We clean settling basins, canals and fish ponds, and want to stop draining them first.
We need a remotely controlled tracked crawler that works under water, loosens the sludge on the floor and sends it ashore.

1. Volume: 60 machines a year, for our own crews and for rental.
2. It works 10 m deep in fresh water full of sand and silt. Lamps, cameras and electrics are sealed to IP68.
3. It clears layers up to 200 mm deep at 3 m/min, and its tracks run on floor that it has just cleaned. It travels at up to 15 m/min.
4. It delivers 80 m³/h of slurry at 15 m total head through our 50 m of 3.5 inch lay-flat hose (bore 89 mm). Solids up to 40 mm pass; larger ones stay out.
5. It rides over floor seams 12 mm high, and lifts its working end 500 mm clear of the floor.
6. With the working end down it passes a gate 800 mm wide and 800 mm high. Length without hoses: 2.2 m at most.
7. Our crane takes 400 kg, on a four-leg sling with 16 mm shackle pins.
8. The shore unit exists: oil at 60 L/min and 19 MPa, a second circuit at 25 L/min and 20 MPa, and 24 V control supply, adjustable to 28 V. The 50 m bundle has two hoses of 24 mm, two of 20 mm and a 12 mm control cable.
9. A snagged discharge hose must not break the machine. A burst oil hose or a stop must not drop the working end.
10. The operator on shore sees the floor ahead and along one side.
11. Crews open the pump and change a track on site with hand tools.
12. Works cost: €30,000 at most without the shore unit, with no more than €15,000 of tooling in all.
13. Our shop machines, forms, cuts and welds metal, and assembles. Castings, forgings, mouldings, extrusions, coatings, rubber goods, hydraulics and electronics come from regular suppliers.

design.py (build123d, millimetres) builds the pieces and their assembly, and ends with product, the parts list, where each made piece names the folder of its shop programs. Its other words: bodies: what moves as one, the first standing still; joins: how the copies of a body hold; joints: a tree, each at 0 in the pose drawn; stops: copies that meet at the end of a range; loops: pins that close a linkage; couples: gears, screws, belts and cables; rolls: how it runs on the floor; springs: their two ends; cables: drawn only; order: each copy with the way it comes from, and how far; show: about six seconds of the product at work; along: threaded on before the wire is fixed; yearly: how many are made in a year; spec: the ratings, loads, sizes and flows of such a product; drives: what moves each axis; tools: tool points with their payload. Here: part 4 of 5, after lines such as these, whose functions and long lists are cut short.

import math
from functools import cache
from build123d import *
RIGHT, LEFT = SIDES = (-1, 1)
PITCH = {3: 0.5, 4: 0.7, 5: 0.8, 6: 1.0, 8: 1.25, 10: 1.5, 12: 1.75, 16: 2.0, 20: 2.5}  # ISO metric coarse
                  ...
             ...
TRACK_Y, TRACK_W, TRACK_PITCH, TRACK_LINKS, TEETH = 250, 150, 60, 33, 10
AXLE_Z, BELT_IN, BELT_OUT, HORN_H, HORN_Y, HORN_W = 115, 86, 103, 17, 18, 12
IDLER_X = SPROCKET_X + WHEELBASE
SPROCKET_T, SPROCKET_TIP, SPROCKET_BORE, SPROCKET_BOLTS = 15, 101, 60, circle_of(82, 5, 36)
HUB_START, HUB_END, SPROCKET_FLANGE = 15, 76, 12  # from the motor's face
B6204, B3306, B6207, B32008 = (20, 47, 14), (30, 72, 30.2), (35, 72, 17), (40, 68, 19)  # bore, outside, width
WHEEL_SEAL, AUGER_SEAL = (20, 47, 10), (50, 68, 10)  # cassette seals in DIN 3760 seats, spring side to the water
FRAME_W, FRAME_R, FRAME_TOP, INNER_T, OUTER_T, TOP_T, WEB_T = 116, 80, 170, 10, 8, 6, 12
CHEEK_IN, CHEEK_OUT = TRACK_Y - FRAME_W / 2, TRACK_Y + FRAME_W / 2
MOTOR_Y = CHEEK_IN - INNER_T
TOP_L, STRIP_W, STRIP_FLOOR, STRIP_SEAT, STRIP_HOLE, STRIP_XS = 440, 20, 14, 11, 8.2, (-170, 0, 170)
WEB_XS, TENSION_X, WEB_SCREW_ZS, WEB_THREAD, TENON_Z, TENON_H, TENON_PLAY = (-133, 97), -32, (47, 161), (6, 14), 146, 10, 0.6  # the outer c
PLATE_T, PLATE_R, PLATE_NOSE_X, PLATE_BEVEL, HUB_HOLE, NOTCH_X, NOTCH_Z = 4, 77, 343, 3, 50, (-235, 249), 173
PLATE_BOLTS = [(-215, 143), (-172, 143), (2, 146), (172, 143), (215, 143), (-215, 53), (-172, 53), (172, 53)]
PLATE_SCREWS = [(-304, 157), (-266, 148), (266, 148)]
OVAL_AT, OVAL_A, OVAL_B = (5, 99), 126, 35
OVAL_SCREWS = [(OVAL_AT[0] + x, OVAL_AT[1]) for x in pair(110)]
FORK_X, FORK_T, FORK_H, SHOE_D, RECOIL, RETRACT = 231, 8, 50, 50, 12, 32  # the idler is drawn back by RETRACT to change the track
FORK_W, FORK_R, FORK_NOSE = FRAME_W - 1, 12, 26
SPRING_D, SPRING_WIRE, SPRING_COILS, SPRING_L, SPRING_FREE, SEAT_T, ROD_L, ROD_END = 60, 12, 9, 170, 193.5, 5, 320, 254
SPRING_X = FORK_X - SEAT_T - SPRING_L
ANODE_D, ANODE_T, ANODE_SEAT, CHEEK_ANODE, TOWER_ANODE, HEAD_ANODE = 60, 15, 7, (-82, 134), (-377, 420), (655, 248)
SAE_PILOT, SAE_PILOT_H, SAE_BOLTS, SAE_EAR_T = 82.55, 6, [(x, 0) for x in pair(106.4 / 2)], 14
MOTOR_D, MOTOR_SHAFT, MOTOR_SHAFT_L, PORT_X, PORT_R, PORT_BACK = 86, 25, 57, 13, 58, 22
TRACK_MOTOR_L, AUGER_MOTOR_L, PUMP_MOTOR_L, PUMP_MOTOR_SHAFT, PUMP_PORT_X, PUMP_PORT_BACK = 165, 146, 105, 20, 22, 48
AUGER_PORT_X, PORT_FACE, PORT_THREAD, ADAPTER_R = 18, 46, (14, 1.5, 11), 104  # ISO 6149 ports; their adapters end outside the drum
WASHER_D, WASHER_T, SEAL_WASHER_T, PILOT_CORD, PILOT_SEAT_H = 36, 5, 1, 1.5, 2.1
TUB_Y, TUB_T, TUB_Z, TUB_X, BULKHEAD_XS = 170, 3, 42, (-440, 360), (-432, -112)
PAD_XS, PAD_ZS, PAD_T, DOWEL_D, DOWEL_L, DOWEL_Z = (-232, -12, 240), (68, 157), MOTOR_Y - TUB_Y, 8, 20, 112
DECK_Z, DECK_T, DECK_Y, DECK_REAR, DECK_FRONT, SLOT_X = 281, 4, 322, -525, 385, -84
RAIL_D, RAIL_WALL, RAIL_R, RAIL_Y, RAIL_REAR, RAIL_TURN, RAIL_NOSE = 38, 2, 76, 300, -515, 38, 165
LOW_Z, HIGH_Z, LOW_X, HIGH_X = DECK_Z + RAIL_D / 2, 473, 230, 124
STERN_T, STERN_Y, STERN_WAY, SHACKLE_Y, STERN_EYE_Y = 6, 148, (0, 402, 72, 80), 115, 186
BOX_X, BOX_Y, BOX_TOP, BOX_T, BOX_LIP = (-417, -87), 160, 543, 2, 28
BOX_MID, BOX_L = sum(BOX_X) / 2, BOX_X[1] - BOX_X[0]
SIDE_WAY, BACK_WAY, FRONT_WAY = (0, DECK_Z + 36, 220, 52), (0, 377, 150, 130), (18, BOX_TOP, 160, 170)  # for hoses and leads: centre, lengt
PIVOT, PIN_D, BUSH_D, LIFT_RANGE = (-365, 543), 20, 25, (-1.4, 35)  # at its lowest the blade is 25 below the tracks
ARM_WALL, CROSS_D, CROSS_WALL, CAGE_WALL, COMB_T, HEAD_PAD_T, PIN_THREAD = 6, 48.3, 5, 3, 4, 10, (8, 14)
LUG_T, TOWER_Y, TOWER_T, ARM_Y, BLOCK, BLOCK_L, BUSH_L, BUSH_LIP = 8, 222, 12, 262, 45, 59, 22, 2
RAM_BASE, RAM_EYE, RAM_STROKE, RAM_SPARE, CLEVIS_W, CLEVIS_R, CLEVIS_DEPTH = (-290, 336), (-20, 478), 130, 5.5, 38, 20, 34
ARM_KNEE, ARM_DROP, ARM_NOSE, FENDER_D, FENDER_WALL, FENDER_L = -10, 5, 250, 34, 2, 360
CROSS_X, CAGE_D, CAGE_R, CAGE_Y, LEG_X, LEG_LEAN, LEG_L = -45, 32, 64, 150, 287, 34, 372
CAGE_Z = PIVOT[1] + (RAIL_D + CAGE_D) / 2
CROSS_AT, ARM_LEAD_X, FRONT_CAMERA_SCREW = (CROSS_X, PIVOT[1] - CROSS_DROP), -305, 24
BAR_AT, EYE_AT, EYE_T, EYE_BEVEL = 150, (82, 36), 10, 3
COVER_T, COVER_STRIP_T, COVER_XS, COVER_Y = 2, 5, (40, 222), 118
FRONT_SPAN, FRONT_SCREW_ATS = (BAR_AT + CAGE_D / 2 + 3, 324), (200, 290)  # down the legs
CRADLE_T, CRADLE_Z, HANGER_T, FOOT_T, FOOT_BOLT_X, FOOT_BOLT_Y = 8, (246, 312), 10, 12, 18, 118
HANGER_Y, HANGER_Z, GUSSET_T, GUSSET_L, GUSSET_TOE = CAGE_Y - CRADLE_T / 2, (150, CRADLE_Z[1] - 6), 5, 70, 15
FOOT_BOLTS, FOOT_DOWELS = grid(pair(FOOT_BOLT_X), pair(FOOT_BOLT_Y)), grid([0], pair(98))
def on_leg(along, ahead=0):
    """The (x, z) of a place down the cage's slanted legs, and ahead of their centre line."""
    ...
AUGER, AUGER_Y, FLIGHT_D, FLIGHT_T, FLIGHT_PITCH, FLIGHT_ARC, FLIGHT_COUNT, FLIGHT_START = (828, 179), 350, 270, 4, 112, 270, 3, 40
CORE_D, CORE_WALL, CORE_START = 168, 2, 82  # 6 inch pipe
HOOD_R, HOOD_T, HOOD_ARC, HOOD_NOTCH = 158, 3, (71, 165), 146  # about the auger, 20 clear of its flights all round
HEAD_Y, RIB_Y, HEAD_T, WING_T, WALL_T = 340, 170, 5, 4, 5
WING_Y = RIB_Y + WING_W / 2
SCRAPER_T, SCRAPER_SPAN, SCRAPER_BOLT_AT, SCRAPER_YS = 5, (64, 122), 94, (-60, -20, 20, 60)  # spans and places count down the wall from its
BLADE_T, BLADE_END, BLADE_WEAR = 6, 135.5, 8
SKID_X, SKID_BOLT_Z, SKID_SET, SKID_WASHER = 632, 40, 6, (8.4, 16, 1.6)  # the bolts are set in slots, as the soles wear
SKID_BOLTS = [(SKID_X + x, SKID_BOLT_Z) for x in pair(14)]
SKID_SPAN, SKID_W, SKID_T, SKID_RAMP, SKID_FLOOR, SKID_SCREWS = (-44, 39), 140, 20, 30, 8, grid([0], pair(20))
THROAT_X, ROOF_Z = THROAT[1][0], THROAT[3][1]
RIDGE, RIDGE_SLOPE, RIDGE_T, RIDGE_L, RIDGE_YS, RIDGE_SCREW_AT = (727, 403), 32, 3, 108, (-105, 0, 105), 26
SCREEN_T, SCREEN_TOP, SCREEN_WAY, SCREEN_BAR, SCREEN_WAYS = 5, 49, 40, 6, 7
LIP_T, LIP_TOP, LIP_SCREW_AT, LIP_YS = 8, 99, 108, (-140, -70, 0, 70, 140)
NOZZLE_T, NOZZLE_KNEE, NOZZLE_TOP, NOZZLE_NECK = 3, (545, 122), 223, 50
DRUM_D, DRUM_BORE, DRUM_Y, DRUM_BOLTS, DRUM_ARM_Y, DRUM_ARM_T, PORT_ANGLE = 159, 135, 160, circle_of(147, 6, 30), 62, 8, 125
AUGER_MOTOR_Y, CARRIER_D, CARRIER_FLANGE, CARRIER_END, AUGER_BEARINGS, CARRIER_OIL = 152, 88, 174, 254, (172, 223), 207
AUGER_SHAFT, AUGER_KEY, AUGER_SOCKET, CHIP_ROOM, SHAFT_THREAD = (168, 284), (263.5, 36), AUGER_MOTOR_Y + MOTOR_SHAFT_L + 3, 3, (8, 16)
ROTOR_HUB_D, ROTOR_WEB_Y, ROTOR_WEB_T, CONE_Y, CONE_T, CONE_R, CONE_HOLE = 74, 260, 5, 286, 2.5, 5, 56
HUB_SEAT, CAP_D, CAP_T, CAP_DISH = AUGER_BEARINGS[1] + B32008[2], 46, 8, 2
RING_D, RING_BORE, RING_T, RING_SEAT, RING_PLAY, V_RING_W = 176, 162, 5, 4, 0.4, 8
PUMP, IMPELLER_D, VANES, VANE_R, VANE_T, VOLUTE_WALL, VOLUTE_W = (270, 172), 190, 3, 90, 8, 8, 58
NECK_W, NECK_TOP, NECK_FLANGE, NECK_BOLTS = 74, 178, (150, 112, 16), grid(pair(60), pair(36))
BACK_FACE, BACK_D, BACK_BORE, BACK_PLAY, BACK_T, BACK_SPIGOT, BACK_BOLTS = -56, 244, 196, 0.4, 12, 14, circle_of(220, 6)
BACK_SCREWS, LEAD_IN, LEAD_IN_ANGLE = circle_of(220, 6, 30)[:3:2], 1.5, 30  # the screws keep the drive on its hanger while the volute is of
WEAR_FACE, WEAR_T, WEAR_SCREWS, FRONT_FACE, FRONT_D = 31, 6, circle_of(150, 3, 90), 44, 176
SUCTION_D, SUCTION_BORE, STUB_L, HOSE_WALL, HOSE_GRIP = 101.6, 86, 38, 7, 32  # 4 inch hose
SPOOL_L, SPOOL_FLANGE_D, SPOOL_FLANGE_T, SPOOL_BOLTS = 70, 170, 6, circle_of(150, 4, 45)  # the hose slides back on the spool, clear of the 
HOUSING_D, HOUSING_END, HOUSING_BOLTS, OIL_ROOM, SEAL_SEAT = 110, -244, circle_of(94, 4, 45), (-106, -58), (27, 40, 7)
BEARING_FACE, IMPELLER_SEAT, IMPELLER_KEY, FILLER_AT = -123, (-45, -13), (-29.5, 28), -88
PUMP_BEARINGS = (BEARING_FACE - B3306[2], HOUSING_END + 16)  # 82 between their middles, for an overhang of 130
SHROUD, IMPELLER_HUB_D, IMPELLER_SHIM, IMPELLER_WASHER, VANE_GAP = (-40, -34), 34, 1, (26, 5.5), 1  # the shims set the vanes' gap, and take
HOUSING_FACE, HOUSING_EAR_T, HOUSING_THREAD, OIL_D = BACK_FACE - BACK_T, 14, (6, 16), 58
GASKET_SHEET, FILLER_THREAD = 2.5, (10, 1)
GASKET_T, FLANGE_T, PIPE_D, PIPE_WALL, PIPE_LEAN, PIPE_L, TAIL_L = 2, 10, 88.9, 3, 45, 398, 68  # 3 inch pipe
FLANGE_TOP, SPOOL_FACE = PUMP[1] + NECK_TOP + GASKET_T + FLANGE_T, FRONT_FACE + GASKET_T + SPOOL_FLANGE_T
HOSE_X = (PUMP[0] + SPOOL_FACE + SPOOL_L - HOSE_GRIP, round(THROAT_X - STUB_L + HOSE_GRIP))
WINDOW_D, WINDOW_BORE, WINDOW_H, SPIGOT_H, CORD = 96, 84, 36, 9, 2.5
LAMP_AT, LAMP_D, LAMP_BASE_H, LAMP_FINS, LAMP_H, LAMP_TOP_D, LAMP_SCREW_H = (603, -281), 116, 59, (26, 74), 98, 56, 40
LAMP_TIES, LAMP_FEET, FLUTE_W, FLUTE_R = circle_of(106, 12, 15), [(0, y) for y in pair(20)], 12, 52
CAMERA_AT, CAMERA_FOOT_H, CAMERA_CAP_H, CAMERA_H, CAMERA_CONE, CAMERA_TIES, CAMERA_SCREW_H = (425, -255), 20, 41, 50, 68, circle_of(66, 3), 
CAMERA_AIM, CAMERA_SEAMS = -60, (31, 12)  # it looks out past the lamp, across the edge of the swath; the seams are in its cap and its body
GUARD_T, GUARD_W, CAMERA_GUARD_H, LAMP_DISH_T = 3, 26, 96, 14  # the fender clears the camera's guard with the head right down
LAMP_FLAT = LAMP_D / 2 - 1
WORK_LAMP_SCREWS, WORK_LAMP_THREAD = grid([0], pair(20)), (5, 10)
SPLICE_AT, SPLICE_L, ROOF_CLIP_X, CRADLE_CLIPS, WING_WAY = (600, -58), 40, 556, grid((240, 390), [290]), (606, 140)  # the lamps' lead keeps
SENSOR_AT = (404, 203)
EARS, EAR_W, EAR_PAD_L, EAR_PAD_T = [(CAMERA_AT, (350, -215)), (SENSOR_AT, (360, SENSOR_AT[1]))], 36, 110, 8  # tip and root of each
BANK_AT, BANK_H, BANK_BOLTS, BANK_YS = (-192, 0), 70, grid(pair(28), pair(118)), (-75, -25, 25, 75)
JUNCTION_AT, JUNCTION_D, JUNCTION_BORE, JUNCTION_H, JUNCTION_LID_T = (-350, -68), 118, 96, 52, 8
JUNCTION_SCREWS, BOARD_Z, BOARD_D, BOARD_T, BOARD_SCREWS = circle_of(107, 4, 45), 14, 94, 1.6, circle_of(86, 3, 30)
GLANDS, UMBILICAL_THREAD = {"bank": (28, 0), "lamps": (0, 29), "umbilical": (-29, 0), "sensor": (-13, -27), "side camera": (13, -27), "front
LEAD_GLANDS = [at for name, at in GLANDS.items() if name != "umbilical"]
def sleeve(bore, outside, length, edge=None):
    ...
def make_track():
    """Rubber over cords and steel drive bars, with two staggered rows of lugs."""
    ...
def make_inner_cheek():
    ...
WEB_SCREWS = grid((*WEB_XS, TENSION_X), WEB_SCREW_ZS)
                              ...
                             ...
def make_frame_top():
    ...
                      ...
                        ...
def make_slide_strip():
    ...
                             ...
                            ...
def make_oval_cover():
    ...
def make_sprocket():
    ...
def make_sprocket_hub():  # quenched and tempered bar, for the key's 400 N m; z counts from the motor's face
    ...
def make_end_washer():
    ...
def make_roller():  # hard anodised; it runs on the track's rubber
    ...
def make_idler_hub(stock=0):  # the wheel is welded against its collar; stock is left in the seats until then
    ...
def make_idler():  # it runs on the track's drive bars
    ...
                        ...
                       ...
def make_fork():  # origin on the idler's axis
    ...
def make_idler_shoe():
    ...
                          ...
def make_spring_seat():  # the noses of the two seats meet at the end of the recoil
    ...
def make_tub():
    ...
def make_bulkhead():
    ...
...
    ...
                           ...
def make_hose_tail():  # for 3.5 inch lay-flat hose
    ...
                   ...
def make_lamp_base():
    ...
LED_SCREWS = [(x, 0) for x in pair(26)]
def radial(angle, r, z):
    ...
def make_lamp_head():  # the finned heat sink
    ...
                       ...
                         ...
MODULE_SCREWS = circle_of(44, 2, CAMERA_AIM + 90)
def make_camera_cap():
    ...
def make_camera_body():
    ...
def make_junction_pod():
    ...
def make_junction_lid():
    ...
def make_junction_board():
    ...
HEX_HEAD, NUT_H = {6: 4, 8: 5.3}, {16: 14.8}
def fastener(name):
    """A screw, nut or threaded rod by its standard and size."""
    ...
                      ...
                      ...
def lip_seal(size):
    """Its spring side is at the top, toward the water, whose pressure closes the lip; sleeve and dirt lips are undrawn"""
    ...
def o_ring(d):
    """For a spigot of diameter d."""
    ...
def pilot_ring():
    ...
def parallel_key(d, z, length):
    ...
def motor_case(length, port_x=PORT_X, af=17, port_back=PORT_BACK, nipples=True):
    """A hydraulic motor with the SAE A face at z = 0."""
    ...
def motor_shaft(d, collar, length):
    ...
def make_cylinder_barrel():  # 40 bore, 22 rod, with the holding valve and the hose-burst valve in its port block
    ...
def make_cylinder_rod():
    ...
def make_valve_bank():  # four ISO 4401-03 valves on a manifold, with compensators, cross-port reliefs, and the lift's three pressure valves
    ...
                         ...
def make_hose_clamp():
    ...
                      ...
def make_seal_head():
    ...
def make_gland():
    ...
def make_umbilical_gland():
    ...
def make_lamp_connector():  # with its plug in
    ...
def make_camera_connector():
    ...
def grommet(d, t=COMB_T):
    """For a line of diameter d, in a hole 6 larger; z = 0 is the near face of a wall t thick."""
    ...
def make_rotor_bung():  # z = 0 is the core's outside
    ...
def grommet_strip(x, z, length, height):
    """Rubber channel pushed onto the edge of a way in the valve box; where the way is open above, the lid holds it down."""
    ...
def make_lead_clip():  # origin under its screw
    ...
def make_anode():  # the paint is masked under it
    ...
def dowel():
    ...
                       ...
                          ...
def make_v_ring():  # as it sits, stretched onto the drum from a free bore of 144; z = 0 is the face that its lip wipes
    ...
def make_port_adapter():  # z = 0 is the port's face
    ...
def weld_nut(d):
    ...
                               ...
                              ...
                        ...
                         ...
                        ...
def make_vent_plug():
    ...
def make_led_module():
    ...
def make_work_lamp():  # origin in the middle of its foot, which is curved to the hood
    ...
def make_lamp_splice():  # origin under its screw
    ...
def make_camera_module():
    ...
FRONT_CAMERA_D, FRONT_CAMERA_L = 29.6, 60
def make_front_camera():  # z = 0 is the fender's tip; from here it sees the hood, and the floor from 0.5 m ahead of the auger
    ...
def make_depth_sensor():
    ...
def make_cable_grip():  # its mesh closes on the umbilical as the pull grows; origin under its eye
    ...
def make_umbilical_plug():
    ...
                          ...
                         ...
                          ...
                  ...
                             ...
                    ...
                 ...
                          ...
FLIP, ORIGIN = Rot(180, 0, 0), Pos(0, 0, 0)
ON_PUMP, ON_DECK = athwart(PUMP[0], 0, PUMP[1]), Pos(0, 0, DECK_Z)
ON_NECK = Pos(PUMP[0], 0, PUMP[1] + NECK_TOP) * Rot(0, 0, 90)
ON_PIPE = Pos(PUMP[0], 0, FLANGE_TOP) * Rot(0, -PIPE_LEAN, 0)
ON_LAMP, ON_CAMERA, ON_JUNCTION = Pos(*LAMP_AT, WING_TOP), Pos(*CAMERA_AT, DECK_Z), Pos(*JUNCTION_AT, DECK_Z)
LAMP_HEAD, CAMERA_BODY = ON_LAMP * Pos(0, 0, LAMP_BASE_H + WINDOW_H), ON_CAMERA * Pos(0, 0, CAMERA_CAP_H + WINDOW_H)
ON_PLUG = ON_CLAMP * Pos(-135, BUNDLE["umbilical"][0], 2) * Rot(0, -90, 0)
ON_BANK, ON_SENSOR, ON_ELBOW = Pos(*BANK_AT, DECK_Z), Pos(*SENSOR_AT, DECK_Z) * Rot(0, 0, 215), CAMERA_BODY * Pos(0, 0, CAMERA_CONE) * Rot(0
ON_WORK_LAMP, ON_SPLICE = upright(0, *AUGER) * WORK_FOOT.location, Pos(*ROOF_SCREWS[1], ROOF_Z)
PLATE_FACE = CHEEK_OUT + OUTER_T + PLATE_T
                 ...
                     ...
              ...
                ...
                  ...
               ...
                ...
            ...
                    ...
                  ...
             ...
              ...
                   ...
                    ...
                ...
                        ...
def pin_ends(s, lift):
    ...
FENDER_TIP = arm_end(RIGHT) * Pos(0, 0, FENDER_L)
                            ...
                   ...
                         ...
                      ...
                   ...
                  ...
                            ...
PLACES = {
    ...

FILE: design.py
    "Cheek screw": both(lambda s: [outward(s, x, CHEEK_OUT + OUTER_T, z) for x, z in WEB_SCREWS]),
    "Slide strip": both(lambda s: [Pos(0, s * TRACK_Y, FRAME_TOP + TOP_T)]), "Strip sleeve": both(lambda s: [Pos(x, s * TRACK_Y, FRAME_TOP + TOP_T) for x in STRIP_XS]),
    "Strip screw": both(lambda s: [Pos(x, s * TRACK_Y, FRAME_TOP + TOP_T + STRIP_FLOOR) for x in STRIP_XS]),
    "Track bolt": both(lambda s: [outward(s, x, CHEEK_IN, z) for x, z in grid(PAD_XS, PAD_ZS)]), "Track dowel": both(lambda s: [outward(s, x, TUB_Y, DOWEL_Z) for x in PAD_XS[::2]]),
    "Anode": both(anodes), "Anode screw": both(lambda s: [at * Pos(0, 0, ANODE_SEAT) for at in anodes(s)]),
    "Right side plate": [upright(PLATE_T / 2 - PLATE_FACE)], "Left side plate": [upright(PLATE_FACE - PLATE_T / 2)], "Oval cover": both(lambda s: [upright(s * (PLATE_FACE - PLATE_T / 2), *OVAL_AT)]),
    "Plate bolt": both(lambda s: [outward(s, x, PLATE_FACE, z) for x, z in PLATE_BOLTS]), "Plate screw": both(lambda s: [outward(s, x, PLATE_FACE, z) for x, z in PLATE_SCREWS]),
    "Oval screw": both(lambda s: [outward(s, x, PLATE_FACE, z) for x, z in OVAL_SCREWS]),
    "Travel motor": both(lambda s: [travel_motor(s)]), "Travel motor shaft": both(lambda s: [sprocket(s)]), "Travel motor bolt": both(lambda s: under(sprocket(s), SAE_BOLTS, -SAE_EAR_T)),
    "Sprocket hub": both(lambda s: [sprocket(s)]), "Sprocket": both(lambda s: stack(sprocket(s), TRACK_Y - MOTOR_Y)),
    "Sprocket bolt": both(lambda s: spread(sprocket(s), SPROCKET_BOLTS, TRACK_Y - MOTOR_Y + SPROCKET_T / 2)), "Hub screw": both(lambda s: stack(sprocket(s), HUB_END + WASHER_T)),
    "Roller": both(rollers), "Roller axle": both(rollers), "Idler": both(lambda s: [idler(s)]), "Idler hub": both(lambda s: [idler(s)]), "Idler axle": both(lambda s: [idler(s)]),
    "Wheel bearing inner": both(lambda s: wheel_seats(s, 0)), "Wheel bearing outer": both(lambda s: wheel_seats(s, 0)), "Wheel seal": both(lambda s: wheel_seats(s, B6204[2])),
    "Axle screw": both(lambda s: [at * Pos(0, 0, FRAME_W / 2 + OUTER_T) for at in rollers(s)]),
    "Fork": both(lambda s: [Pos(IDLER_X, s * TRACK_Y, AXLE_Z)]), "Idler shoe": both(lambda s: ends(idler(s), FORK_W / 2)), "Shoe screw": both(lambda s: ends(idler(s), FORK_W / 2 + OUTER_T)),
    "Tension rod": both(lambda s: stack(tensioner(s), ROD_END)), "Recoil spring": both(lambda s: stack(tensioner(s), SPRING_X)),
    "Spring seat": both(lambda s: ends(tensioner(s) * Pos(0, 0, SPRING_X + SPRING_L / 2), SPRING_L / 2)),
    # On each rod, from the front: the welded head, a jammed pair that holds the spring's preload, the nut that sets the track's tension against the web, and its lock nut
    "Tension nut": both(lambda s: stack(tensioner(s), FORK_X + FORK_T, *[SPRING_X - SEAT_T - k * NUT_H[16] for k in (1, 2)], TENSION_X + WEB_T / 2, TENSION_X - WEB_T / 2 - NUT_H[16])),
    # End washers: the sprocket and the three pins of each side
    "End washer": both(lambda s: stack(sprocket(s), HUB_END) + pin_ends(s, 0)),
    # Lift
    "Lift arm": both(lambda s: [Pos(0, s * ARM_Y, 0)]), "Fender": [arm_end(RIGHT)], "Arm cap": [arm_end(LEFT)],
    "Pivot block": both(lambda s: [upright(s * ARM_Y, *PIVOT)]), "Pivot bush": both(lambda s: ends(outward(s, PIVOT[0], ARM_Y, PIVOT[1]), BLOCK_L / 2)),
    "Pivot shim": both(lambda s: ends(outward(s, PIVOT[0], ARM_Y, PIVOT[1]), BLOCK_L / 2 + BUSH_LIP + 0.25)),
    "Pivot pin": both(lambda s: [pivot_pin(s)]), "Ram pin": both(lambda s: [ram_pin(s, RAM_BASE), ram_pin(s, RAM_EYE)]), "Pin bolt": both(lambda s: pin_ends(s, WASHER_T)),
    "Ram bush": both(lambda s: [outward(s, x, TOWER_Y - TOWER_T / 2, z) for x, z in (RAM_BASE, RAM_EYE)]), "Ram lug": both(lambda s: [upright(s * TOWER_Y)]),
    "Cylinder barrel": both(lambda s: [ram(s)]), "Cylinder rod": both(lambda s: [ram(s)]),
    "Cross tube": [athwart(CROSS_X, 0, CROSS_AT[1])], "Cage tube": [ORIGIN], "Cage bar": [FOOT.location * Pos(0, 0, LEG_L - BAR_AT) * Rot(0, 0, 90)],
    # Eyes: two on the cage, and two on the lower rail at the stern
    "Lifting eye": both(lambda s: [upright(s * CAGE_Y, *on_leg(EYE_AT[0])) * Rot(0, 0, LEG_LEAN - 90), athwart(RAIL_REAR, s * STERN_EYE_Y, LOW_Z + (RAIL_D - CAGE_D) / 2)]),
    "Cover strip": both(lambda s: [Pos(0, s * COVER_Y, CAGE_Z)]), "Cage cover": [ORIGIN], "Cover screw": spread(ORIGIN, grid(COVER_XS, pair(COVER_Y)), CAGE_Z + COVER_STRIP_T / 2 + COVER_T),
    "Front strip": spread(FRONT.location, [(0, y) for y in pair(COVER_Y)]), "Front cover": stack(FRONT.location, COVER_STRIP_T / 2),
    "Front screw": spread(FRONT.location, grid(FRONT_SCREW_ATS, pair(COVER_Y)), COVER_STRIP_T / 2 + COVER_T),
    "Cradle": both(lambda s: [upright(s * CAGE_Y)]), "Pump hanger": stack(ON_PUMP, HOUSING_FACE), "Foot plate": [FOOT.location], "Hose comb": [Pos(COMB_AT[0], 0, COMB_AT[1])],
    "Hanger gusset": both(lambda s: [upright(s * (HANGER_Y - GUSSET_T / 2), PUMP[0] + HOUSING_FACE - HANGER_T)]),
    "Head dowel": spread(FOOT.location, FOOT_DOWELS, -DOWEL_L), "Head bolt": spread(FOOT.location, FOOT_BOLTS), "Head pad": both(lambda s: [FOOT.location * Rot(0, 0, 90 - 90 * s) * Pos(0, FOOT_BOLT_Y, -FOOT_T - HEAD_T)]),
    # Head
    "Throat": [ORIGIN], "Head rib": both(lambda s: [upright(s * (RIB_Y - HEAD_T / 2))]), "Hood": [upright(0, *AUGER)],
    "Right wing back": [Pos(0, -WING_Y, 0)], "Left wing back": [Pos(0, WING_Y, 0)], "Wing wall": both(lambda s: [Pos(0, s * WING_Y, 0)]), "Head cheek": both(lambda s: [upright(s * (HEAD_Y - HEAD_T / 2))]),
    "Skid shoe": both(lambda s: [skid(s)]), "Skid bracket": both(lambda s: [Pos(SKID_X, s * (HEAD_Y - HEAD_T), SKID_T) * Rot(0, 0, 90 + 90 * s)]),
    "Skid sleeve": both(lambda s: spread(skid(s), SKID_SCREWS, SKID_T - SKID_FLOOR)), "Skid screw": both(lambda s: under(skid(s), SKID_SCREWS, SKID_T - SKID_FLOOR)),

    "Skid washer": both(lambda s: [outward(s, x, HEAD_Y, z) for x, z in SKID_BOLTS]), "Skid bolt": both(lambda s: [outward(s, x, HEAD_Y + SKID_WASHER[2], z) for x, z in SKID_BOLTS]),
    "Blade": [WALL.location], "Scraper": both(lambda s: on_wall(0, [s * WING_Y], BLADE_T)), "Scraper bolt": both(lambda s: on_wall(SCRAPER_BOLT_AT, scraper_ys(s), BLADE_T + SCRAPER_T)),
    "Scraper nut": both(lambda s: [at * FLIP for at in on_wall(SCRAPER_BOLT_AT, scraper_ys(s), -WALL_T)]),
    "Lip bar": [WALL.location], "Nozzle roof": [ORIGIN], "Nozzle side": both(lambda s: [Pos(NOZZLE[0][0], s * NOZZLE_NECK, 0) * Rot(0, 0, s * NOZZLE_ANGLE) * upright(0)]),
    "Ridge bar": [SLOPE.location * Pos(RIDGE_SCREW_AT, 0, -RIDGE_T)], "Ridge plate": [SLOPE.location], "Ridge screw": spread(SLOPE.location, [(RIDGE_SCREW_AT, y) for y in RIDGE_YS]),
    "Screen": on_wall(0, [0], BLADE_T), "Screen bolt": on_wall(LIP_SCREW_AT, LIP_YS, BLADE_T + SCREEN_T), "Suction stub": [athwart(THROAT_X - STUB_L, 0, PUMP[1])],
    "Drum arm": both(lambda s: [upright(s * DRUM_ARM_Y)]), "Drum": [auger_drive(RIGHT)], "Drum ring": both(lambda s: stack(auger_drive(s), DRUM_Y)),
    # Auger
    "Carrier": both(lambda s: [auger_drive(s)]), "Carrier screw": both(lambda s: spread(auger_drive(s), DRUM_BOLTS, CARRIER_FLANGE)),
    "Auger motor": both(lambda s: stack(auger_drive(s), AUGER_MOTOR_Y)), "Auger motor shaft": both(lambda s: stack(rotor(s), AUGER_MOTOR_Y)),
    "Auger motor bolt": both(lambda s: under(auger_drive(s), SAE_BOLTS, AUGER_MOTOR_Y - SAE_EAR_T)),
    "Port adapter": both(lambda s: [auger_port(s, x, PORT_FACE) for x in pair(AUGER_PORT_X)]),
    "Rotor ring": both(lambda s: stack(rotor(s), CORE_START)), "V-ring": both(lambda s: stack(rotor(s), CORE_START - RING_T)),
    "Auger shaft": both(lambda s: [rotor(s)]), "Auger key": both(lambda s: [rotor(s)]), "Bearing spacer": both(lambda s: stack(rotor(s), AUGER_BEARINGS[0] + B32008[2])),
    "Auger bearing inner": both(lambda s: stack(rotor(s), *AUGER_BEARINGS)), "Auger bearing outer": both(lambda s: stack(rotor(s), *AUGER_BEARINGS)),
    "Auger seal": both(lambda s: stack(rotor(s), CARRIER_END - AUGER_SEAL[2])), "Rotor hub": both(lambda s: [rotor(s)]), "Rotor web": both(lambda s: stack(rotor(s), ROTOR_WEB_Y)),
    "Rotor core": both(lambda s: stack(rotor_core(s), CORE_START)), "Rotor bung": both(lambda s: [rotor_core(s) * radial(0, CORE_D / 2, CARRIER_OIL).location]),
    "Rotor cone": both(lambda s: stack(rotor(s), CONE_Y)), "Right flight": flights(RIGHT), "Left flight": flights(LEFT),
    "Rotor cap": both(lambda s: stack(rotor(s), CONE_Y)), "Cap O-ring": both(lambda s: stack(rotor(s), CONE_Y + CAP_T / 2)), "Rotor seal washer": both(lambda s: stack(rotor(s), CONE_Y + CAP_T - CAP_DISH)),
    "Rotor screw": both(lambda s: stack(rotor(s), CONE_Y + CAP_T - CAP_DISH + SEAL_WASHER_T)),
    "Pilot O-ring": both(lambda s: stack(rotor(s), AUGER_MOTOR_Y + PILOT_SEAT_H / 2)) + stack(ON_PUMP, HOUSING_END + PILOT_SEAT_H / 2),
    # Pump
    "Volute": [ON_PUMP], "Wear plate": stack(ON_PUMP, WEAR_FACE - WEAR_T), "Wear screw": under(ON_PUMP, WEAR_SCREWS, WEAR_FACE - WEAR_T),
    "Impeller": [ON_PUMP], "Impeller key": [ON_PUMP], "Impeller shim": stack(ON_PUMP, IMPELLER_SEAT[0] - IMPELLER_SHIM), "Impeller washer": stack(ON_PUMP, IMPELLER_SEAT[1]),
    "Impeller screw": stack(ON_PUMP, IMPELLER_SEAT[1] + IMPELLER_WASHER[1]), "Back plate": [ON_PUMP], "Volute O-ring": stack(ON_PUMP, BACK_FACE + 6),
    "Hanger bolt": under(ON_PUMP, BACK_BOLTS[:4], HOUSING_FACE - HANGER_T), "Volute bolt": under(ON_PUMP, BACK_BOLTS[4:], HOUSING_FACE), "Hanger screw": under(ON_PUMP, BACK_SCREWS, HOUSING_FACE - HANGER_T),
    "Spool gasket": stack(ON_PUMP, FRONT_FACE + (GASKET_T - GASKET_SHEET) / 2), "Spool flange": stack(ON_PUMP, FRONT_FACE + GASKET_T), "Spool tube": stack(ON_PUMP, SPOOL_FACE), "Spool bolt": spread(ON_PUMP, SPOOL_BOLTS, SPOOL_FACE),
    "Bearing housing": [ON_PUMP], "Housing O-ring": stack(ON_PUMP, HOUSING_FACE + 4.5), "Housing screw": spread(ON_PUMP, HOUSING_BOLTS, BACK_FACE + BACK_SPIGOT),
    "Filler plug": both(lambda s: [auger_drive(s) * at.offset(-1).location for at in CARRIER_FILLERS[::s]]) + [ON_PUMP * FILLER.offset(-1).location],
    "Pump shaft": [ON_PUMP], "Bearing sleeve": stack(ON_PUMP, HOUSING_END + SAE_PILOT_H + 0.1),
    "Outer spacer": stack(ON_PUMP, PUMP_BEARINGS[1] + B6207[2] + 0.05), "Front bearing inner": stack(ON_PUMP, PUMP_BEARINGS[0]), "Front bearing outer": stack(ON_PUMP, PUMP_BEARINGS[0]),
    "Rear bearing inner": stack(ON_PUMP, PUMP_BEARINGS[1]), "Rear bearing outer": stack(ON_PUMP, PUMP_BEARINGS[1]),
    "Seal seat": stack(ON_PUMP, OIL_ROOM[0] - SEAL_SEAT[2], OIL_ROOM[1]), "Seal head": stack(ON_PUMP, OIL_ROOM[0]),
    "Pump motor": stack(ON_PUMP, HOUSING_END), "Pump motor shaft": stack(ON_PUMP, HOUSING_END), "Pump motor bolt": under(ON_PUMP, SAE_BOLTS, HOUSING_END - SAE_EAR_T),
    "Suction hose": [athwart(HOSE_X[0], 0, PUMP[1])], "Hose clamp": [athwart(x, 0, PUMP[1]) * Rot(0, 0, 90) for x in (HOSE_X[0] + HOSE_GRIP / 2, HOSE_X[1] - HOSE_GRIP / 2)],
    "Discharge gasket": stack(ON_NECK, (GASKET_T - GASKET_SHEET) / 2), "Discharge flange": stack(ON_NECK, GASKET_T), "Flange bolt": spread(ON_NECK, NECK_BOLTS, GASKET_T + FLANGE_T),
    "Discharge pipe": [ON_PIPE], "Hose tail": stack(ON_PIPE, PIPE_L),
    # Lamp, camera, sensor, valves and junction pod
    "Lamp base": [ON_LAMP], "Lamp head": [LAMP_HEAD], "Lamp guard": [LAMP_HEAD], "Window": stack(ON_LAMP, LAMP_BASE_H) + stack(ON_CAMERA, CAMERA_CAP_H),
    "Window O-ring": stack(ON_LAMP, LAMP_BASE_H + SPIGOT_H / 2) + stack(LAMP_HEAD, -SPIGOT_H / 2) + stack(ON_CAMERA, CAMERA_CAP_H + SPIGOT_H / 2) + stack(CAMERA_BODY, -SPIGOT_H / 2),
    "Lamp tie screw": under(ON_LAMP, LAMP_TIES, LAMP_BASE_H - LAMP_DISH_T), "Lamp screw": under(ON_LAMP, LAMP_FEET, -WING_T), "Vent plug": [LAMP_HEAD * radial(0, LAMP_FLAT, LAMP_SCREW_H).location],
    "LED module": under(LAMP_HEAD, [(0, 0)], -SPIGOT_H), "Module screw": under(LAMP_HEAD, LED_SCREWS, -SPIGOT_H - 3) + spread(ON_CAMERA, MODULE_SCREWS, CAMERA_CAP_H + SPIGOT_H + 2),
    "Guard screw": guard_screws(LAMP_HEAD, LAMP_D / 2, LAMP_SCREW_H) + guard_screws(CAMERA_BODY, WINDOW_D / 2, CAMERA_SCREW_H),
    "Camera cap": [ON_CAMERA], "Camera body": [CAMERA_BODY], "Camera guard": [CAMERA_BODY], "Camera module": stack(ON_CAMERA * Rot(0, 0, CAMERA_AIM), CAMERA_CAP_H + SPIGOT_H),
    "Front camera": [FENDER_TIP], "Front camera screw": [FENDER_TIP * radial(0, FENDER_D / 2, -FRONT_CAMERA_SCREW).location],
    "Camera seal washer": under(ON_CAMERA, CAMERA_TIES, CAMERA_FOOT_H), "Camera tie screw": under(ON_CAMERA, CAMERA_TIES, CAMERA_FOOT_H - SEAL_WASHER_T),
    "Camera bolt": under(ON_DECK, [CAMERA_AT], -DECK_T - EAR_PAD_T),
    "Depth sensor": [ON_SENSOR], "Sensor screw": under(ON_DECK, [SENSOR_AT], -DECK_T - EAR_PAD_T),
    "Bank pad": spread(ON_BANK, [(0, y) for x, y in BANK_BOLTS if x > 0], -DECK_T), "Valve bank": [ON_BANK], "Bank screw": spread(ON_BANK, BANK_BOLTS, 12),
    "Junction pad": spread(ON_JUNCTION, [(0, y) for y in pair(JUNCTION_SCREWS[0][1])], -DECK_T), "Junction pod": [ON_JUNCTION], "Junction lid": stack(ON_JUNCTION, JUNCTION_H), "Junction O-ring": stack(ON_JUNCTION, JUNCTION_H - SPIGOT_H / 2),
    "Junction board": stack(ON_JUNCTION, BOARD_Z), "Board screw": spread(ON_JUNCTION, BOARD_SCREWS, BOARD_Z + BOARD_T), "Junction screw": spread(ON_JUNCTION, JUNCTION_SCREWS, JUNCTION_H + JUNCTION_LID_T),
    "Gland": spread(ON_JUNCTION, LEAD_GLANDS, JUNCTION_H + JUNCTION_LID_T), "Umbilical gland": spread(ON_JUNCTION, [GLANDS["umbilical"]], JUNCTION_H + JUNCTION_LID_T),
    "Lamp connector": [ON_LAMP * FLIP], "Camera connector": [ON_ELBOW], "Umbilical plug": [ON_PLUG],
    "Pump hose grommet": comb_holes(24), "Auger hose grommet": comb_holes(14), "Lead grommet": comb_holes(6), "Arm grommet": [ARM_LEAD.location * Pos(ARM_LEAD_X, ARM_Y)], "Wing grommet": [outward(LEFT, WING_WAY[0], HEAD_T - RIB_Y, WING_WAY[1])],
    "Side grommet": both(lambda s: [upright(s * (BOX_Y - BOX_T / 2), BOX_MID)]), "Rear grommet": [athwart(BOX_X[0] + BOX_T / 2)], "Front grommet": [athwart(BOX_X[1] - BOX_T / 2)],
    "Work lamp": [ON_WORK_LAMP], "Work lamp screw": spread(ON_WORK_LAMP, WORK_LAMP_SCREWS, HOOD_T), "Lamp splice": [ON_SPLICE],
    # Clips: six on the deck, two on the right cradle and one on the head's roof; the last screw holds the splice
    "Lead clip": both(lead_clips) + head_clips(), "Clip screw": [at * Pos(0, 0, 2) for at in (*both(lead_clips), *head_clips(), ON_SPLICE)],
}

# Stainless A4 throughout, set with medium thread lock; the heads inside the pump are bedded in sealant; the screws on the track plates and head cheeks are brass-coloured
FASTENERS = {
    "Panel screw": "ISO7380 M5x10", "Lid screw": "ISO7380 M5x10", "Cover screw": "ISO7380 M5x8", "Front screw": "ISO7380 M5x8", "Plate screw": "ISO7380 M5x12", "Clamp screw": "ISO4762 M6x10", "Grip screw": "ISO4762 M10x16", "Strip screw": "ISO4762 M6x20",
    "Track bolt": "ISO4762 M10x35", "Cheek screw": "ISO10642 M6x20", "Anode screw": "ISO4762 M8x16", "Plate bolt": "ISO4017 M8x12", "Oval screw": "ISO7380 M8x12", "Travel motor bolt": "ISO4762 M10x25", "Sprocket bolt": "ISO4017 M8x25", "Hub screw": "ISO4762 M8x40",
    "Axle screw": "ISO10642 M8x20", "Shoe screw": "ISO10642 M8x25", "Tension rod": f"ROD M16x{ROD_L}", "Tension nut": "ISO4032 M16", "Pin bolt": "ISO4017 M8x16",
    "Head bolt": "ISO4762 M10x30", "Skid bolt": "ISO4017 M8x16", "Skid screw": "ISO7380 M6x16", "Scraper bolt": "ISO4017 M8x25", "Ridge screw": "ISO7380 M6x10", "Screen bolt": "ISO4017 M6x20", "Front camera screw": "ISO7380 M4x6",
    "Carrier screw": "ISO4762 M6x25", "Auger motor bolt": "ISO4762 M10x35", "Rotor screw": "ISO4762 M8x20", "Wear screw": "ISO10642 M6x16", "Impeller screw": "ISO10642 M8x20",
    "Hanger bolt": "ISO4017 M8x35", "Hanger screw": "ISO4017 M8x20", "Volute bolt": "ISO4017 M8x25", "Spool bolt": "ISO4017 M8x20", "Housing screw": "ISO10642 M6x40", "Pump motor bolt": "ISO4762 M10x25", "Flange bolt": "ISO4762 M10x30",
    "Lamp tie screw": "ISO4762 M4x60", "Lamp screw": "ISO4762 M8x16", "Work lamp screw": "ISO7380 M5x10", "Module screw": "ISO4762 M4x10", "Guard screw": "ISO7380 M6x12", "Camera tie screw": "ISO4762 M4x55", "Camera bolt": "ISO4762 M10x30",
    "Sensor screw": "ISO4762 M10x30", "Bank screw": "ISO4762 M8x25", "Clip screw": "ISO7380 M4x6", "Prop screw": "ISO4762 M8x20", "Latch screw": "ISO4762 M6x40", "Board screw": "ISO4762 M3x6", "Junction screw": "ISO4762 M5x70",
}


def copies(name, piece=None):
    piece = piece or fastener(FASTENERS[name])
    return [place * piece for place in PLACES[name]]


if __name__ == "__main__":
    assembly = Compound(children=[
        *copies("Tub", make_tub()),  # Tub
        *copies("Bulkhead", make_bulkhead()),  # Bulkhead
        *copies("Deck", make_deck()),  # Deck
        *copies("Track pad", make_track_pad()),  # Track pad
        *copies("Tub post", make_tub_post()),  # Tub post
        *copies("Tower beam", make_tower_beam()),  # Tower beam
        *copies("Ear pad", make_ear_pad()),  # Ear pad
        *copies("Lower rail", make_lower_rail()),  # Lower rail
        *copies("Upper rail", make_upper_rail()),  # Upper rail
        *copies("Tube cap", make_tube_cap()),  # Tube cap
        *copies("Right pod frame", make_right_pod_frame()),  # Right pod frame
        *copies("Left pod frame", make_left_pod_frame()),  # Left pod frame
        *copies("Right side panel", make_right_side_panel()),  # Right side panel
        *copies("Left side panel", make_left_side_panel()),  # Left side panel
        *copies("Panel screw"),  # Panel screw
        *copies("Panel nut", weld_nut(5)),  # Panel nut
        *copies("Stern plate", make_stern_plate()),  # Stern plate
        *copies("Hose boom", make_hose_boom()),  # Hose boom
        *copies("Clamp plate", make_clamp_plate()),  # Clamp plate
        *copies("Clamp strap", make_clamp_strap()),  # Clamp strap
        *copies("Clamp insert", make_clamp_insert()),  # Clamp insert
        *copies("Clamp screw"),  # Clamp screw
        *copies("Grip anchor", make_grip_anchor()),  # Grip anchor
        *copies("Cable grip", make_cable_grip()),  # Cable grip
        *copies("Grip screw"),  # Grip screw
        *copies("Tower", make_tower()),  # Tower
        *copies("Pivot lug", make_pivot_lug()),  # Pivot lug
        *copies("Box side", make_box_side()),  # Box side
        *copies("Box back", make_box_back()),  # Box back
        *copies("Box front", make_box_front()),  # Box front
        *copies("Box lid", make_box_lid()),  # Box lid
        *copies("Hose horn", make_hose_horn()),  # Hose horn
        *copies("Lid screw"),  # Lid screw
        *copies("Lid nut", weld_nut(5)),  # Lid nut
        *copies("Prop", make_prop()),  # Prop
        *copies("Prop screw"),  # Prop screw
        *copies("Prop nut", weld_nut(8)),  # Prop nut
        *copies("Latch screw"),  # Latch screw
        *copies("Track", make_track()),  # Track
        *copies("Inner cheek", make_inner_cheek()),  # Inner cheek
        *copies("Right outer cheek", make_right_outer_cheek()),  # Right outer cheek
        *copies("Left outer cheek", make_left_outer_cheek()),  # Left outer cheek
        *copies("Frame top", make_frame_top()),  # Frame top
        *copies("Frame web", make_frame_web()),  # Frame web
        *copies("Tension web", make_tension_web()),  # Tension web
        *copies("Cheek screw"),  # Cheek screw
        *copies("Slide strip", make_slide_strip()),  # Slide strip
        *copies("Strip sleeve", make_strip_sleeve()),  # Strip sleeve
        *copies("Strip screw"),  # Strip screw
        *copies("Track bolt"),  # Track bolt
        *copies("Track dowel", dowel()),  # Track dowel
        *copies("Anode", make_anode()),  # Anode
        *copies("Anode screw"),  # Anode screw
        *copies("Right side plate", make_right_side_plate()),  # Right side plate
        *copies("Left side plate", make_left_side_plate()),  # Left side plate
        *copies("Oval cover", make_oval_cover()),  # Oval cover
        *copies("Plate bolt"),  # Plate bolt
        *copies("Plate screw"),  # Plate screw
        *copies("Oval screw"),  # Oval screw
        *copies("Travel motor", motor_case(TRACK_MOTOR_L)),  # Travel motor
        *copies("Travel motor shaft", motor_shaft(MOTOR_SHAFT, HUB_START, MOTOR_SHAFT_L)),  # Travel motor shaft
        *copies("Travel motor bolt"),  # Travel motor bolt
        *copies("Sprocket hub", make_sprocket_hub()),  # Sprocket hub
        *copies("Sprocket", make_sprocket()),  # Sprocket
        *copies("Sprocket bolt"),  # Sprocket bolt
        *copies("Hub screw"),  # Hub screw
        *copies("Roller", make_roller()),  # Roller
        *copies("Roller axle", make_roller_axle()),  # Roller axle
        *copies("Idler", make_idler()),  # Idler
        *copies("Idler hub", make_idler_hub()),  # Idler hub
        *copies("Idler axle", make_idler_axle()),  # Idler axle
        *copies("Wheel bearing inner", inner_ring(B6204)),  # Wheel bearing inner
        *copies("Wheel bearing outer", outer_ring(B6204)),  # Wheel bearing outer
        *copies("Wheel seal", lip_seal(WHEEL_SEAL)),  # Wheel seal
        *copies("Axle screw"),  # Axle screw
        *copies("Fork", make_fork()),  # Fork
        *copies("Idler shoe", make_idler_shoe()),  # Idler shoe
        *copies("Shoe screw"),  # Shoe screw
        *copies("Tension rod"),  # Tension rod
        *copies("Recoil spring", make_recoil_spring()),  # Recoil spring
        *copies("Spring seat", make_spring_seat()),  # Spring seat
        *copies("Tension nut"),  # Tension nut
        *copies("End washer", make_end_washer()),  # End washer
        *copies("Lift arm", make_lift_arm()),  # Lift arm
        *copies("Fender", make_fender()),  # Fender
        *copies("Arm cap", make_arm_cap()),  # Arm cap
        *copies("Pivot block", make_pivot_block()),  # Pivot block
        *copies("Pivot bush", make_pivot_bush()),  # Pivot bush
        *copies("Pivot shim", make_pivot_shim()),  # Pivot shim
        *copies("Pivot pin", make_pivot_pin()),  # Pivot pin
        *copies("Ram pin", make_ram_pin()),  # Ram pin
        *copies("Pin bolt"),  # Pin bolt
        *copies("Ram bush", make_ram_bush()),  # Ram bush
        *copies("Ram lug", make_ram_lug()),  # Ram lug
        *copies("Cylinder barrel", make_cylinder_barrel()),  # Cylinder barrel
        *copies("Cylinder rod", make_cylinder_rod()),  # Cylinder rod
        *copies("Cross tube", make_cross_tube()),  # Cross tube
        *copies("Cage tube", make_cage_tube()),  # Cage tube
        *copies("Cage bar", make_cage_bar()),  # Cage bar
        *copies("Lifting eye", make_lifting_eye()),  # Lifting eye
        *copies("Cover strip", make_cover_strip()),  # Cover strip
        *copies("Cage cover", make_cage_cover()),  # Cage cover
        *copies("Cover screw"),  # Cover screw
        *copies("Front strip", make_front_strip()),  # Front strip
        *copies("Front cover", make_front_cover()),  # Front cover
        *copies("Front screw"),  # Front screw
        *copies("Cradle", make_cradle()),  # Cradle
        *copies("Pump hanger", make_pump_hanger()),  # Pump hanger
        *copies("Hanger gusset", make_hanger_gusset()),  # Hanger gusset
        *copies("Foot plate", make_foot_plate()),  # Foot plate
        *copies("Hose comb", make_hose_comb()),  # Hose comb
        *copies("Head dowel", dowel()),  # Head dowel
        *copies("Head bolt"),  # Head bolt
        *copies("Head pad", make_head_pad()),  # Head pad
        *copies("Throat", make_throat()),  # Throat
        *copies("Head rib", make_head_rib()),  # Head rib
        *copies("Hood", make_hood()),  # Hood
        *copies("Right wing back", make_right_wing_back()),  # Right wing back
        *copies("Left wing back", make_left_wing_back()),  # Left wing back
        *copies("Wing wall", make_wing_wall()),  # Wing wall
        *copies("Head cheek", make_head_cheek()),  # Head cheek
        *copies("Skid shoe", make_skid_shoe()),  # Skid shoe
        *copies("Skid bracket", make_skid_bracket()),  # Skid bracket
        *copies("Skid sleeve", make_skid_sleeve()),  # Skid sleeve
        *copies("Skid screw"),  # Skid screw
        *copies("Skid washer", sleeve(*SKID_WASHER)),  # Skid washer
        *copies("Skid bolt"),  # Skid bolt
        *copies("Scraper", make_scraper()),  # Scraper
        *copies("Scraper bolt"),  # Scraper bolt
        *copies("Scraper nut", weld_nut(8)),  # Scraper nut
        *copies("Blade", make_blade()),  # Blade
        *copies("Lip bar", make_lip_bar()),  # Lip bar
        *copies("Nozzle roof", make_nozzle_roof()),  # Nozzle roof
        *copies("Nozzle side", make_nozzle_side()),  # Nozzle side
        *copies("Ridge bar", make_ridge_bar()),  # Ridge bar
        *copies("Ridge plate", make_ridge_plate()),  # Ridge plate
        *copies("Ridge screw"),  # Ridge screw
        *copies("Screen", make_screen()),  # Screen
        *copies("Screen bolt"),  # Screen bolt
        *copies("Suction stub", make_suction_stub()),  # Suction stub
        *copies("Drum arm", make_drum_arm()),  # Drum arm
        *copies("Drum", make_drum()),  # Drum
        *copies("Drum ring", make_drum_ring()),  # Drum ring
        *copies("Carrier", make_carrier()),  # Carrier
        *copies("Carrier screw"),  # Carrier screw
        *copies("Auger motor", motor_case(AUGER_MOTOR_L, AUGER_PORT_X, nipples=False)),  # Auger motor
        *copies("Port adapter", make_port_adapter()),  # Port adapter
        *copies("Auger motor shaft", motor_shaft(MOTOR_SHAFT, HUB_START, MOTOR_SHAFT_L)),  # Auger motor shaft
        *copies("Auger motor bolt"),  # Auger motor bolt
        *copies("Auger shaft", make_auger_shaft()),  # Auger shaft
        *copies("Auger key", parallel_key(30, *AUGER_KEY)),  # Auger key
        *copies("Bearing spacer", make_bearing_spacer()),  # Bearing spacer
        *copies("Auger bearing inner", inner_ring(B32008)),  # Auger bearing inner
        *copies("Auger bearing outer", outer_ring(B32008)),  # Auger bearing outer
        *copies("Auger seal", lip_seal(AUGER_SEAL)),  # Auger seal
        *copies("Rotor hub", make_rotor_hub()),  # Rotor hub
        *copies("Rotor web", make_rotor_web()),  # Rotor web
        *copies("Rotor core", make_rotor_core()),  # Rotor core
        *copies("Rotor bung", make_rotor_bung()),  # Rotor bung
        *copies("Rotor ring", make_rotor_ring()),  # Rotor ring
        *copies("V-ring", make_v_ring()),  # V-ring
        *copies("Rotor cone", make_rotor_cone()),  # Rotor cone
        *copies("Right flight", make_right_flight()),  # Right flight
        *copies("Left flight", make_left_flight()),  # Left flight
        *copies("Rotor cap", make_rotor_cap()),  # Rotor cap
        *copies("Cap O-ring", o_ring(CAP_D)),  # Cap O-ring
        *copies("Rotor seal washer", make_rotor_seal_washer()),  # Rotor seal washer
        *copies("Rotor screw"),  # Rotor screw
        *copies("Pilot O-ring", pilot_ring()),  # Pilot O-ring
        *copies("Volute", make_volute()),  # Volute
        *copies("Wear plate", make_wear_plate()),  # Wear plate
        *copies("Wear screw"),  # Wear screw
        *copies("Impeller", make_impeller()),  # Impeller
        *copies("Impeller key", parallel_key(20, *IMPELLER_KEY)),  # Impeller key
        *copies("Impeller shim", make_impeller_shim()),  # Impeller shim
        *copies("Impeller washer", make_impeller_washer()),  # Impeller washer
        *copies("Impeller screw"),  # Impeller screw
        *copies("Back plate", make_back_plate()),  # Back plate
        *copies("Volute O-ring", o_ring(BACK_BORE)),  # Volute O-ring
        *copies("Hanger bolt"),  # Hanger bolt
        *copies("Hanger screw"),  # Hanger screw
        *copies("Volute bolt"),  # Volute bolt
        *copies("Spool gasket", make_spool_gasket()),  # Spool gasket
        *copies("Spool flange", make_spool_flange()),  # Spool flange
        *copies("Spool tube", make_spool_tube()),  # Spool tube
        *copies("Spool bolt"),  # Spool bolt
        *copies("Bearing housing", make_bearing_housing()),  # Bearing housing
        *copies("Housing O-ring", o_ring(76)),  # Housing O-ring
        *copies("Housing screw"),  # Housing screw
        *copies("Filler plug", make_filler_plug()),  # Filler plug
        *copies("Pump shaft", make_pump_shaft()),  # Pump shaft
        *copies("Bearing sleeve", make_bearing_sleeve()),  # Bearing sleeve
        *copies("Outer spacer", make_outer_spacer()),  # Outer spacer
        *copies("Front bearing inner", inner_ring(B3306)),  # Front bearing inner
        *copies("Front bearing outer", outer_ring(B3306)),  # Front bearing outer
        *copies("Rear bearing inner", inner_ring(B6207)),  # Rear bearing inner
        *copies("Rear bearing outer", outer_ring(B6207)),  # Rear bearing outer
        *copies("Seal seat", make_seal_seat()),  # Seal seat
        *copies("Seal head", make_seal_head()),  # Seal head
        *copies("Pump motor", motor_case(PUMP_MOTOR_L, PUMP_PORT_X, 27, PUMP_PORT_BACK)),  # Pump motor
        *copies("Pump motor shaft", motor_shaft(PUMP_MOTOR_SHAFT, SAE_PILOT_H, 38)),  # Pump motor shaft
        *copies("Pump motor bolt"),  # Pump motor bolt
        *copies("Suction hose", make_suction_hose()),  # Suction hose
        *copies("Hose clamp", make_hose_clamp()),  # Hose clamp
        *copies("Discharge gasket", make_discharge_gasket()),  # Discharge gasket
        *copies("Discharge flange", make_discharge_flange()),  # Discharge flange
        *copies("Flange bolt"),  # Flange bolt
        *copies("Discharge pipe", make_discharge_pipe()),  # Discharge pipe
        *copies("Hose tail", make_hose_tail()),  # Hose tail
        *copies("Lamp base", make_lamp_base()),  # Lamp base
        *copies("Lamp head", make_lamp_head()),  # Lamp head
        *copies("Lamp guard", make_lamp_guard()),  # Lamp guard
        *copies("Window", make_window()),  # Window
        *copies("Window O-ring", o_ring(WINDOW_BORE)),  # Window O-ring
        *copies("Lamp tie screw"),  # Lamp tie screw
        *copies("Lamp screw"),  # Lamp screw
        *copies("Vent plug", make_vent_plug()),  # Vent plug
        *copies("LED module", make_led_module()),  # LED module
        *copies("Work lamp", make_work_lamp()),  # Work lamp
        *copies("Work lamp screw"),  # Work lamp screw
        *copies("Lamp splice", make_lamp_splice()),  # Lamp splice
        *copies("Module screw"),  # Module screw
        *copies("Guard screw"),  # Guard screw
        *copies("Camera cap", make_camera_cap()),  # Camera cap
        *copies("Camera body", make_camera_body()),  # Camera body
        *copies("Camera guard", make_camera_guard()),  # Camera guard
        *copies("Camera module", make_camera_module()),  # Camera module
        *copies("Front camera", make_front_camera()),  # Front camera
        *copies("Front camera screw"),  # Front camera screw
        *copies("Camera seal washer", make_camera_seal_washer()),  # Camera seal washer
        *copies("Camera tie screw"),  # Camera tie screw
        *copies("Camera bolt"),  # Camera bolt
        *copies("Depth sensor", make_depth_sensor()),  # Depth sensor
        *copies("Sensor screw"),  # Sensor screw
        *copies("Bank pad", make_bank_pad()),  # Bank pad
        *copies("Valve bank", make_valve_bank()),  # Valve bank
        *copies("Bank screw"),  # Bank screw
        *copies("Junction pad", make_junction_pad()),  # Junction pad
        *copies("Junction pod", make_junction_pod()),  # Junction pod
        *copies("Junction lid", make_junction_lid()),  # Junction lid
        *copies("Junction O-ring", o_ring(JUNCTION_BORE)),  # Junction O-ring
        *copies("Junction board", make_junction_board()),  # Junction board

        *copies("Board screw"),  # Board screw
        *copies("Junction screw"),  # Junction screw
        *copies("Gland", make_gland()),  # Gland
        *copies("Umbilical gland", make_umbilical_gland()),  # Umbilical gland
        *copies("Lamp connector", make_lamp_connector()),  # Lamp connector
        *copies("Camera connector", make_camera_connector()),  # Camera connector
        *copies("Umbilical plug", make_umbilical_plug()),  # Umbilical plug
        *copies("Pump hose grommet", grommet(24)),  # Pump hose grommet
        *copies("Auger hose grommet", grommet(14)),  # Auger hose grommet
        *copies("Lead grommet", grommet(6)),  # Lead grommet
        *copies("Arm grommet", grommet(6, ARM_WALL)),  # Arm grommet
        *copies("Wing grommet", grommet(14, HEAD_T)),  # Wing grommet
        *copies("Side grommet", grommet_strip(*SIDE_WAY)),  # Side grommet
        *copies("Rear grommet", grommet_strip(*BACK_WAY)),  # Rear grommet
        *copies("Front grommet", grommet_strip(*FRONT_WAY)),  # Front grommet
        *copies("Lead clip", make_lead_clip()),  # Lead clip
        *copies("Clip screw"),  # Clip screw
    ])


# The product

def all_of(*names): return [f"{name}-{k + 1}" for name in names for k in range(len(PLACES[name]))]
def pick(name, *numbers): return [f"{name}-{k}" for k in numbers]
def hand(s): return "right" if s == RIGHT else "left"


def on(s, *names):
    """The copies on one side."""
    return [c for name in names for n in [len(PLACES[name]) // 2] for c in all_of(name)[n * (s == LEFT):][:n]]


def one(s, name, k=0): return on(s, name)[k]
def own(s, name): return f"{hand(s).title()} {name}-1"
def xyz(place): return [round(v, 2) for v in place.position]
def way(place): return [round(v, 4) for v in Plane(place).z_dir]
def female(d, a, b): return {"male": False, "d": d, "pitch": PITCH[d], "from": a, "to": b}
def male(d, pitch, length): return {"male": True, "d": d, "pitch": pitch, "from": [0, 0, 0], "to": [0, 0, -length]}


STAINLESS, TEAL, RED, BRIGHT = "stainless steel 304", "#1f7f96 paint", "#8e1b1b paint", "stainless steel"
MATERIALS = {
    ("mild steel S235", TEAL): ["Inner cheek", "Right outer cheek", "Left outer cheek", "Frame top", "Frame web", "Tension web", "Idler", "Idler hub"], ("spring steel", "black paint"): ["Recoil spring"],
    ("wear steel 450 HB", TEAL): ["Sprocket"], ("wear steel 450 HB", RED): ["Wear plate"],
    ("cast iron", RED): ["Volute"], ("stainless steel 316", BRIGHT): ["Pivot pin", "Ram pin"],
    ("stainless steel 420", BRIGHT): ["Pump shaft", "Auger shaft", "Impeller"], ("alloy steel 42CrMo4", "nickel"): ["Sprocket hub"],
    ("steel C45", RED): ["Back plate", "Bearing housing"], ("phosphor bronze", "bronze"): ["Pivot bush", "Ram bush"],
    ("HDPE", "#1f7f96 plastic"): ["Slide strip"], ("HDPE", "grey plastic"): ["Skid shoe"], ("rubber NBR", "black rubber"): ["Clamp insert", "Discharge gasket", "Spool gasket", "Blade"], ("acrylic", "clear"): ["Window"],
    ("aluminium 6061-T6", "aluminium"): ["Lamp base", "Lamp head", "Camera cap", "Camera body", "Junction pod", "Junction lid", "Carrier", "Roller"], ("FR4", "green plastic"): ["Junction board"],
}
TRAVEL_MOTOR = "orbital hydraulic motor 200 cm3, 16 MPa, 400 N m, SAE A, marine version with 25 mm keyed stainless shaft and high-pressure shaft seal"
AUGER_MOTOR = "orbital hydraulic motor 100 cm3, 16 MPa, 200 N m, SAE A, marine version with 25 mm keyed stainless shaft and high-pressure shaft seal"
PUMP_MOTOR = "hydraulic gear motor 28 cm3, 16 MPa, 65 N m, 2200 rpm, SAE A, marine version with stainless shaft, high-pressure shaft seal and overrun check valve"
CYLINDER = "double-acting hydraulic cylinder 40/22 x 130, 16 MPa, stainless, clevis ends, gland that bears 13 kN from outside, with a vented pilot-operated holding valve 4:1 on its ports and a hose-burst valve set to 4 L/min in its piston port"
WHEEL_BEARING, REAR_BEARING = "sealed stainless ball bearing 6204 C3, 20 x 47 x 14", "sealed ball bearing 6207, 35 x 72 x 17"
FRONT_BEARING = "sealed double-row angular contact ball bearing 3306, 30 x 72 x 30.2"
TAPERED, SEAL = "tapered roller bearing 32008 X, 40 x 68 x 19", "double mechanical seal 25 mm, silicon carbide"


def bought(name, finish, grams=None, material=None, threads=None):
    return {"bought": name, "finish": finish, **{k: v for k, v in (("grams", grams), ("material", material), ("threads", threads)) if v}}


def shaft_end(length): return [female(8, [0, 0, length], [0, 0, length - 19])]


def port(x):
    (d, pitch, depth), z = PORT_THREAD, PORT_BACK - AUGER_MOTOR_L
    return {"male": False, "d": d, "pitch": pitch, "from": [x, PORT_FACE, z], "to": [x, PORT_FACE - depth - 3, z]}


BOUGHT = {
    "Track": bought("rubber track 150 x 60 x 33 with steel cords and drive bars", "black rubber", 11500, "rubber"),
    "Travel motor": bought(TRAVEL_MOTOR, "dark grey paint", 6200), "Travel motor shaft": bought(TRAVEL_MOTOR, BRIGHT, 550, threads=shaft_end(MOTOR_SHAFT_L)),
    "Auger motor": bought(AUGER_MOTOR, "dark grey paint", 5100, threads=[port(x) for x in pair(AUGER_PORT_X)]), "Auger motor shaft": bought(AUGER_MOTOR, BRIGHT, 550, threads=shaft_end(MOTOR_SHAFT_L)),
    "Pump motor": bought(PUMP_MOTOR, "dark grey paint", 4400), "Pump motor shaft": bought(PUMP_MOTOR, BRIGHT, 420),
    "Cylinder barrel": bought(CYLINDER, BRIGHT, 2450), "Cylinder rod": bought(CYLINDER, "chrome", 1100),
    "Wheel bearing inner": bought(WHEEL_BEARING, BRIGHT, 35), "Wheel bearing outer": bought(WHEEL_BEARING, BRIGHT, 70),
    "Front bearing inner": bought(FRONT_BEARING, "steel", 180), "Front bearing outer": bought(FRONT_BEARING, "steel", 350),
    "Rear bearing inner": bought(REAR_BEARING, "steel", 100), "Rear bearing outer": bought(REAR_BEARING, "steel", 190),
    "Auger bearing inner": bought(TAPERED, "steel", 120), "Auger bearing outer": bought(TAPERED, "steel", 150),
    **{f"{name} seal": bought("cassette shaft seal {} x {} x {} NBR, 3 bar, with dirt lips on its own hardened stainless sleeve".format(*size), "black rubber", grams, "rubber NBR")
       for name, size, grams in (("Wheel", WHEEL_SEAL, 35), ("Auger", AUGER_SEAL, 55))},
    "V-ring": bought("V-ring VL-160 NBR", "black rubber", 20, "rubber NBR"), "Anode": bought("zinc disc anode 60 x 15", "zinc steel", 260, "zinc"),
    **{f"{name} dowel": bought(f"ISO2338 {DOWEL_D}x{DOWEL_L}", BRIGHT, material="stainless steel 316") for name in ("Track", "Head")},
    "Impeller shim": bought("stainless shim washers DIN 988 20 x 28, a pack of about 1", BRIGHT, 2),
    "Port adapter": bought("long stainless hydraulic adapter, M14 x 1.5 ISO 6149 to 8L, with its O-ring", BRIGHT, 90, threads=[male(*PORT_THREAD)]),
    "Front camera": bought("underwater bullet camera 1080p 12 V 3 W, IP68, with wide lens and LED ring, stainless", BRIGHT, 140,
                           threads=[female(4, [FRONT_CAMERA_D / 2, 0, -FRONT_CAMERA_SCREW], [FRONT_CAMERA_D / 2 - 6, 0, -FRONT_CAMERA_SCREW])]),
    "Arm grommet": bought("slit rubber grommet 6 x 12 x 6", "black rubber", material="rubber NBR"), "Rotor bung": bought("blind rubber grommet for a 20 hole", "black rubber", material="rubber NBR"),
    "Seal seat": bought(SEAL, "dark grey plastic", 20), "Seal head": bought(SEAL, BRIGHT, 160),
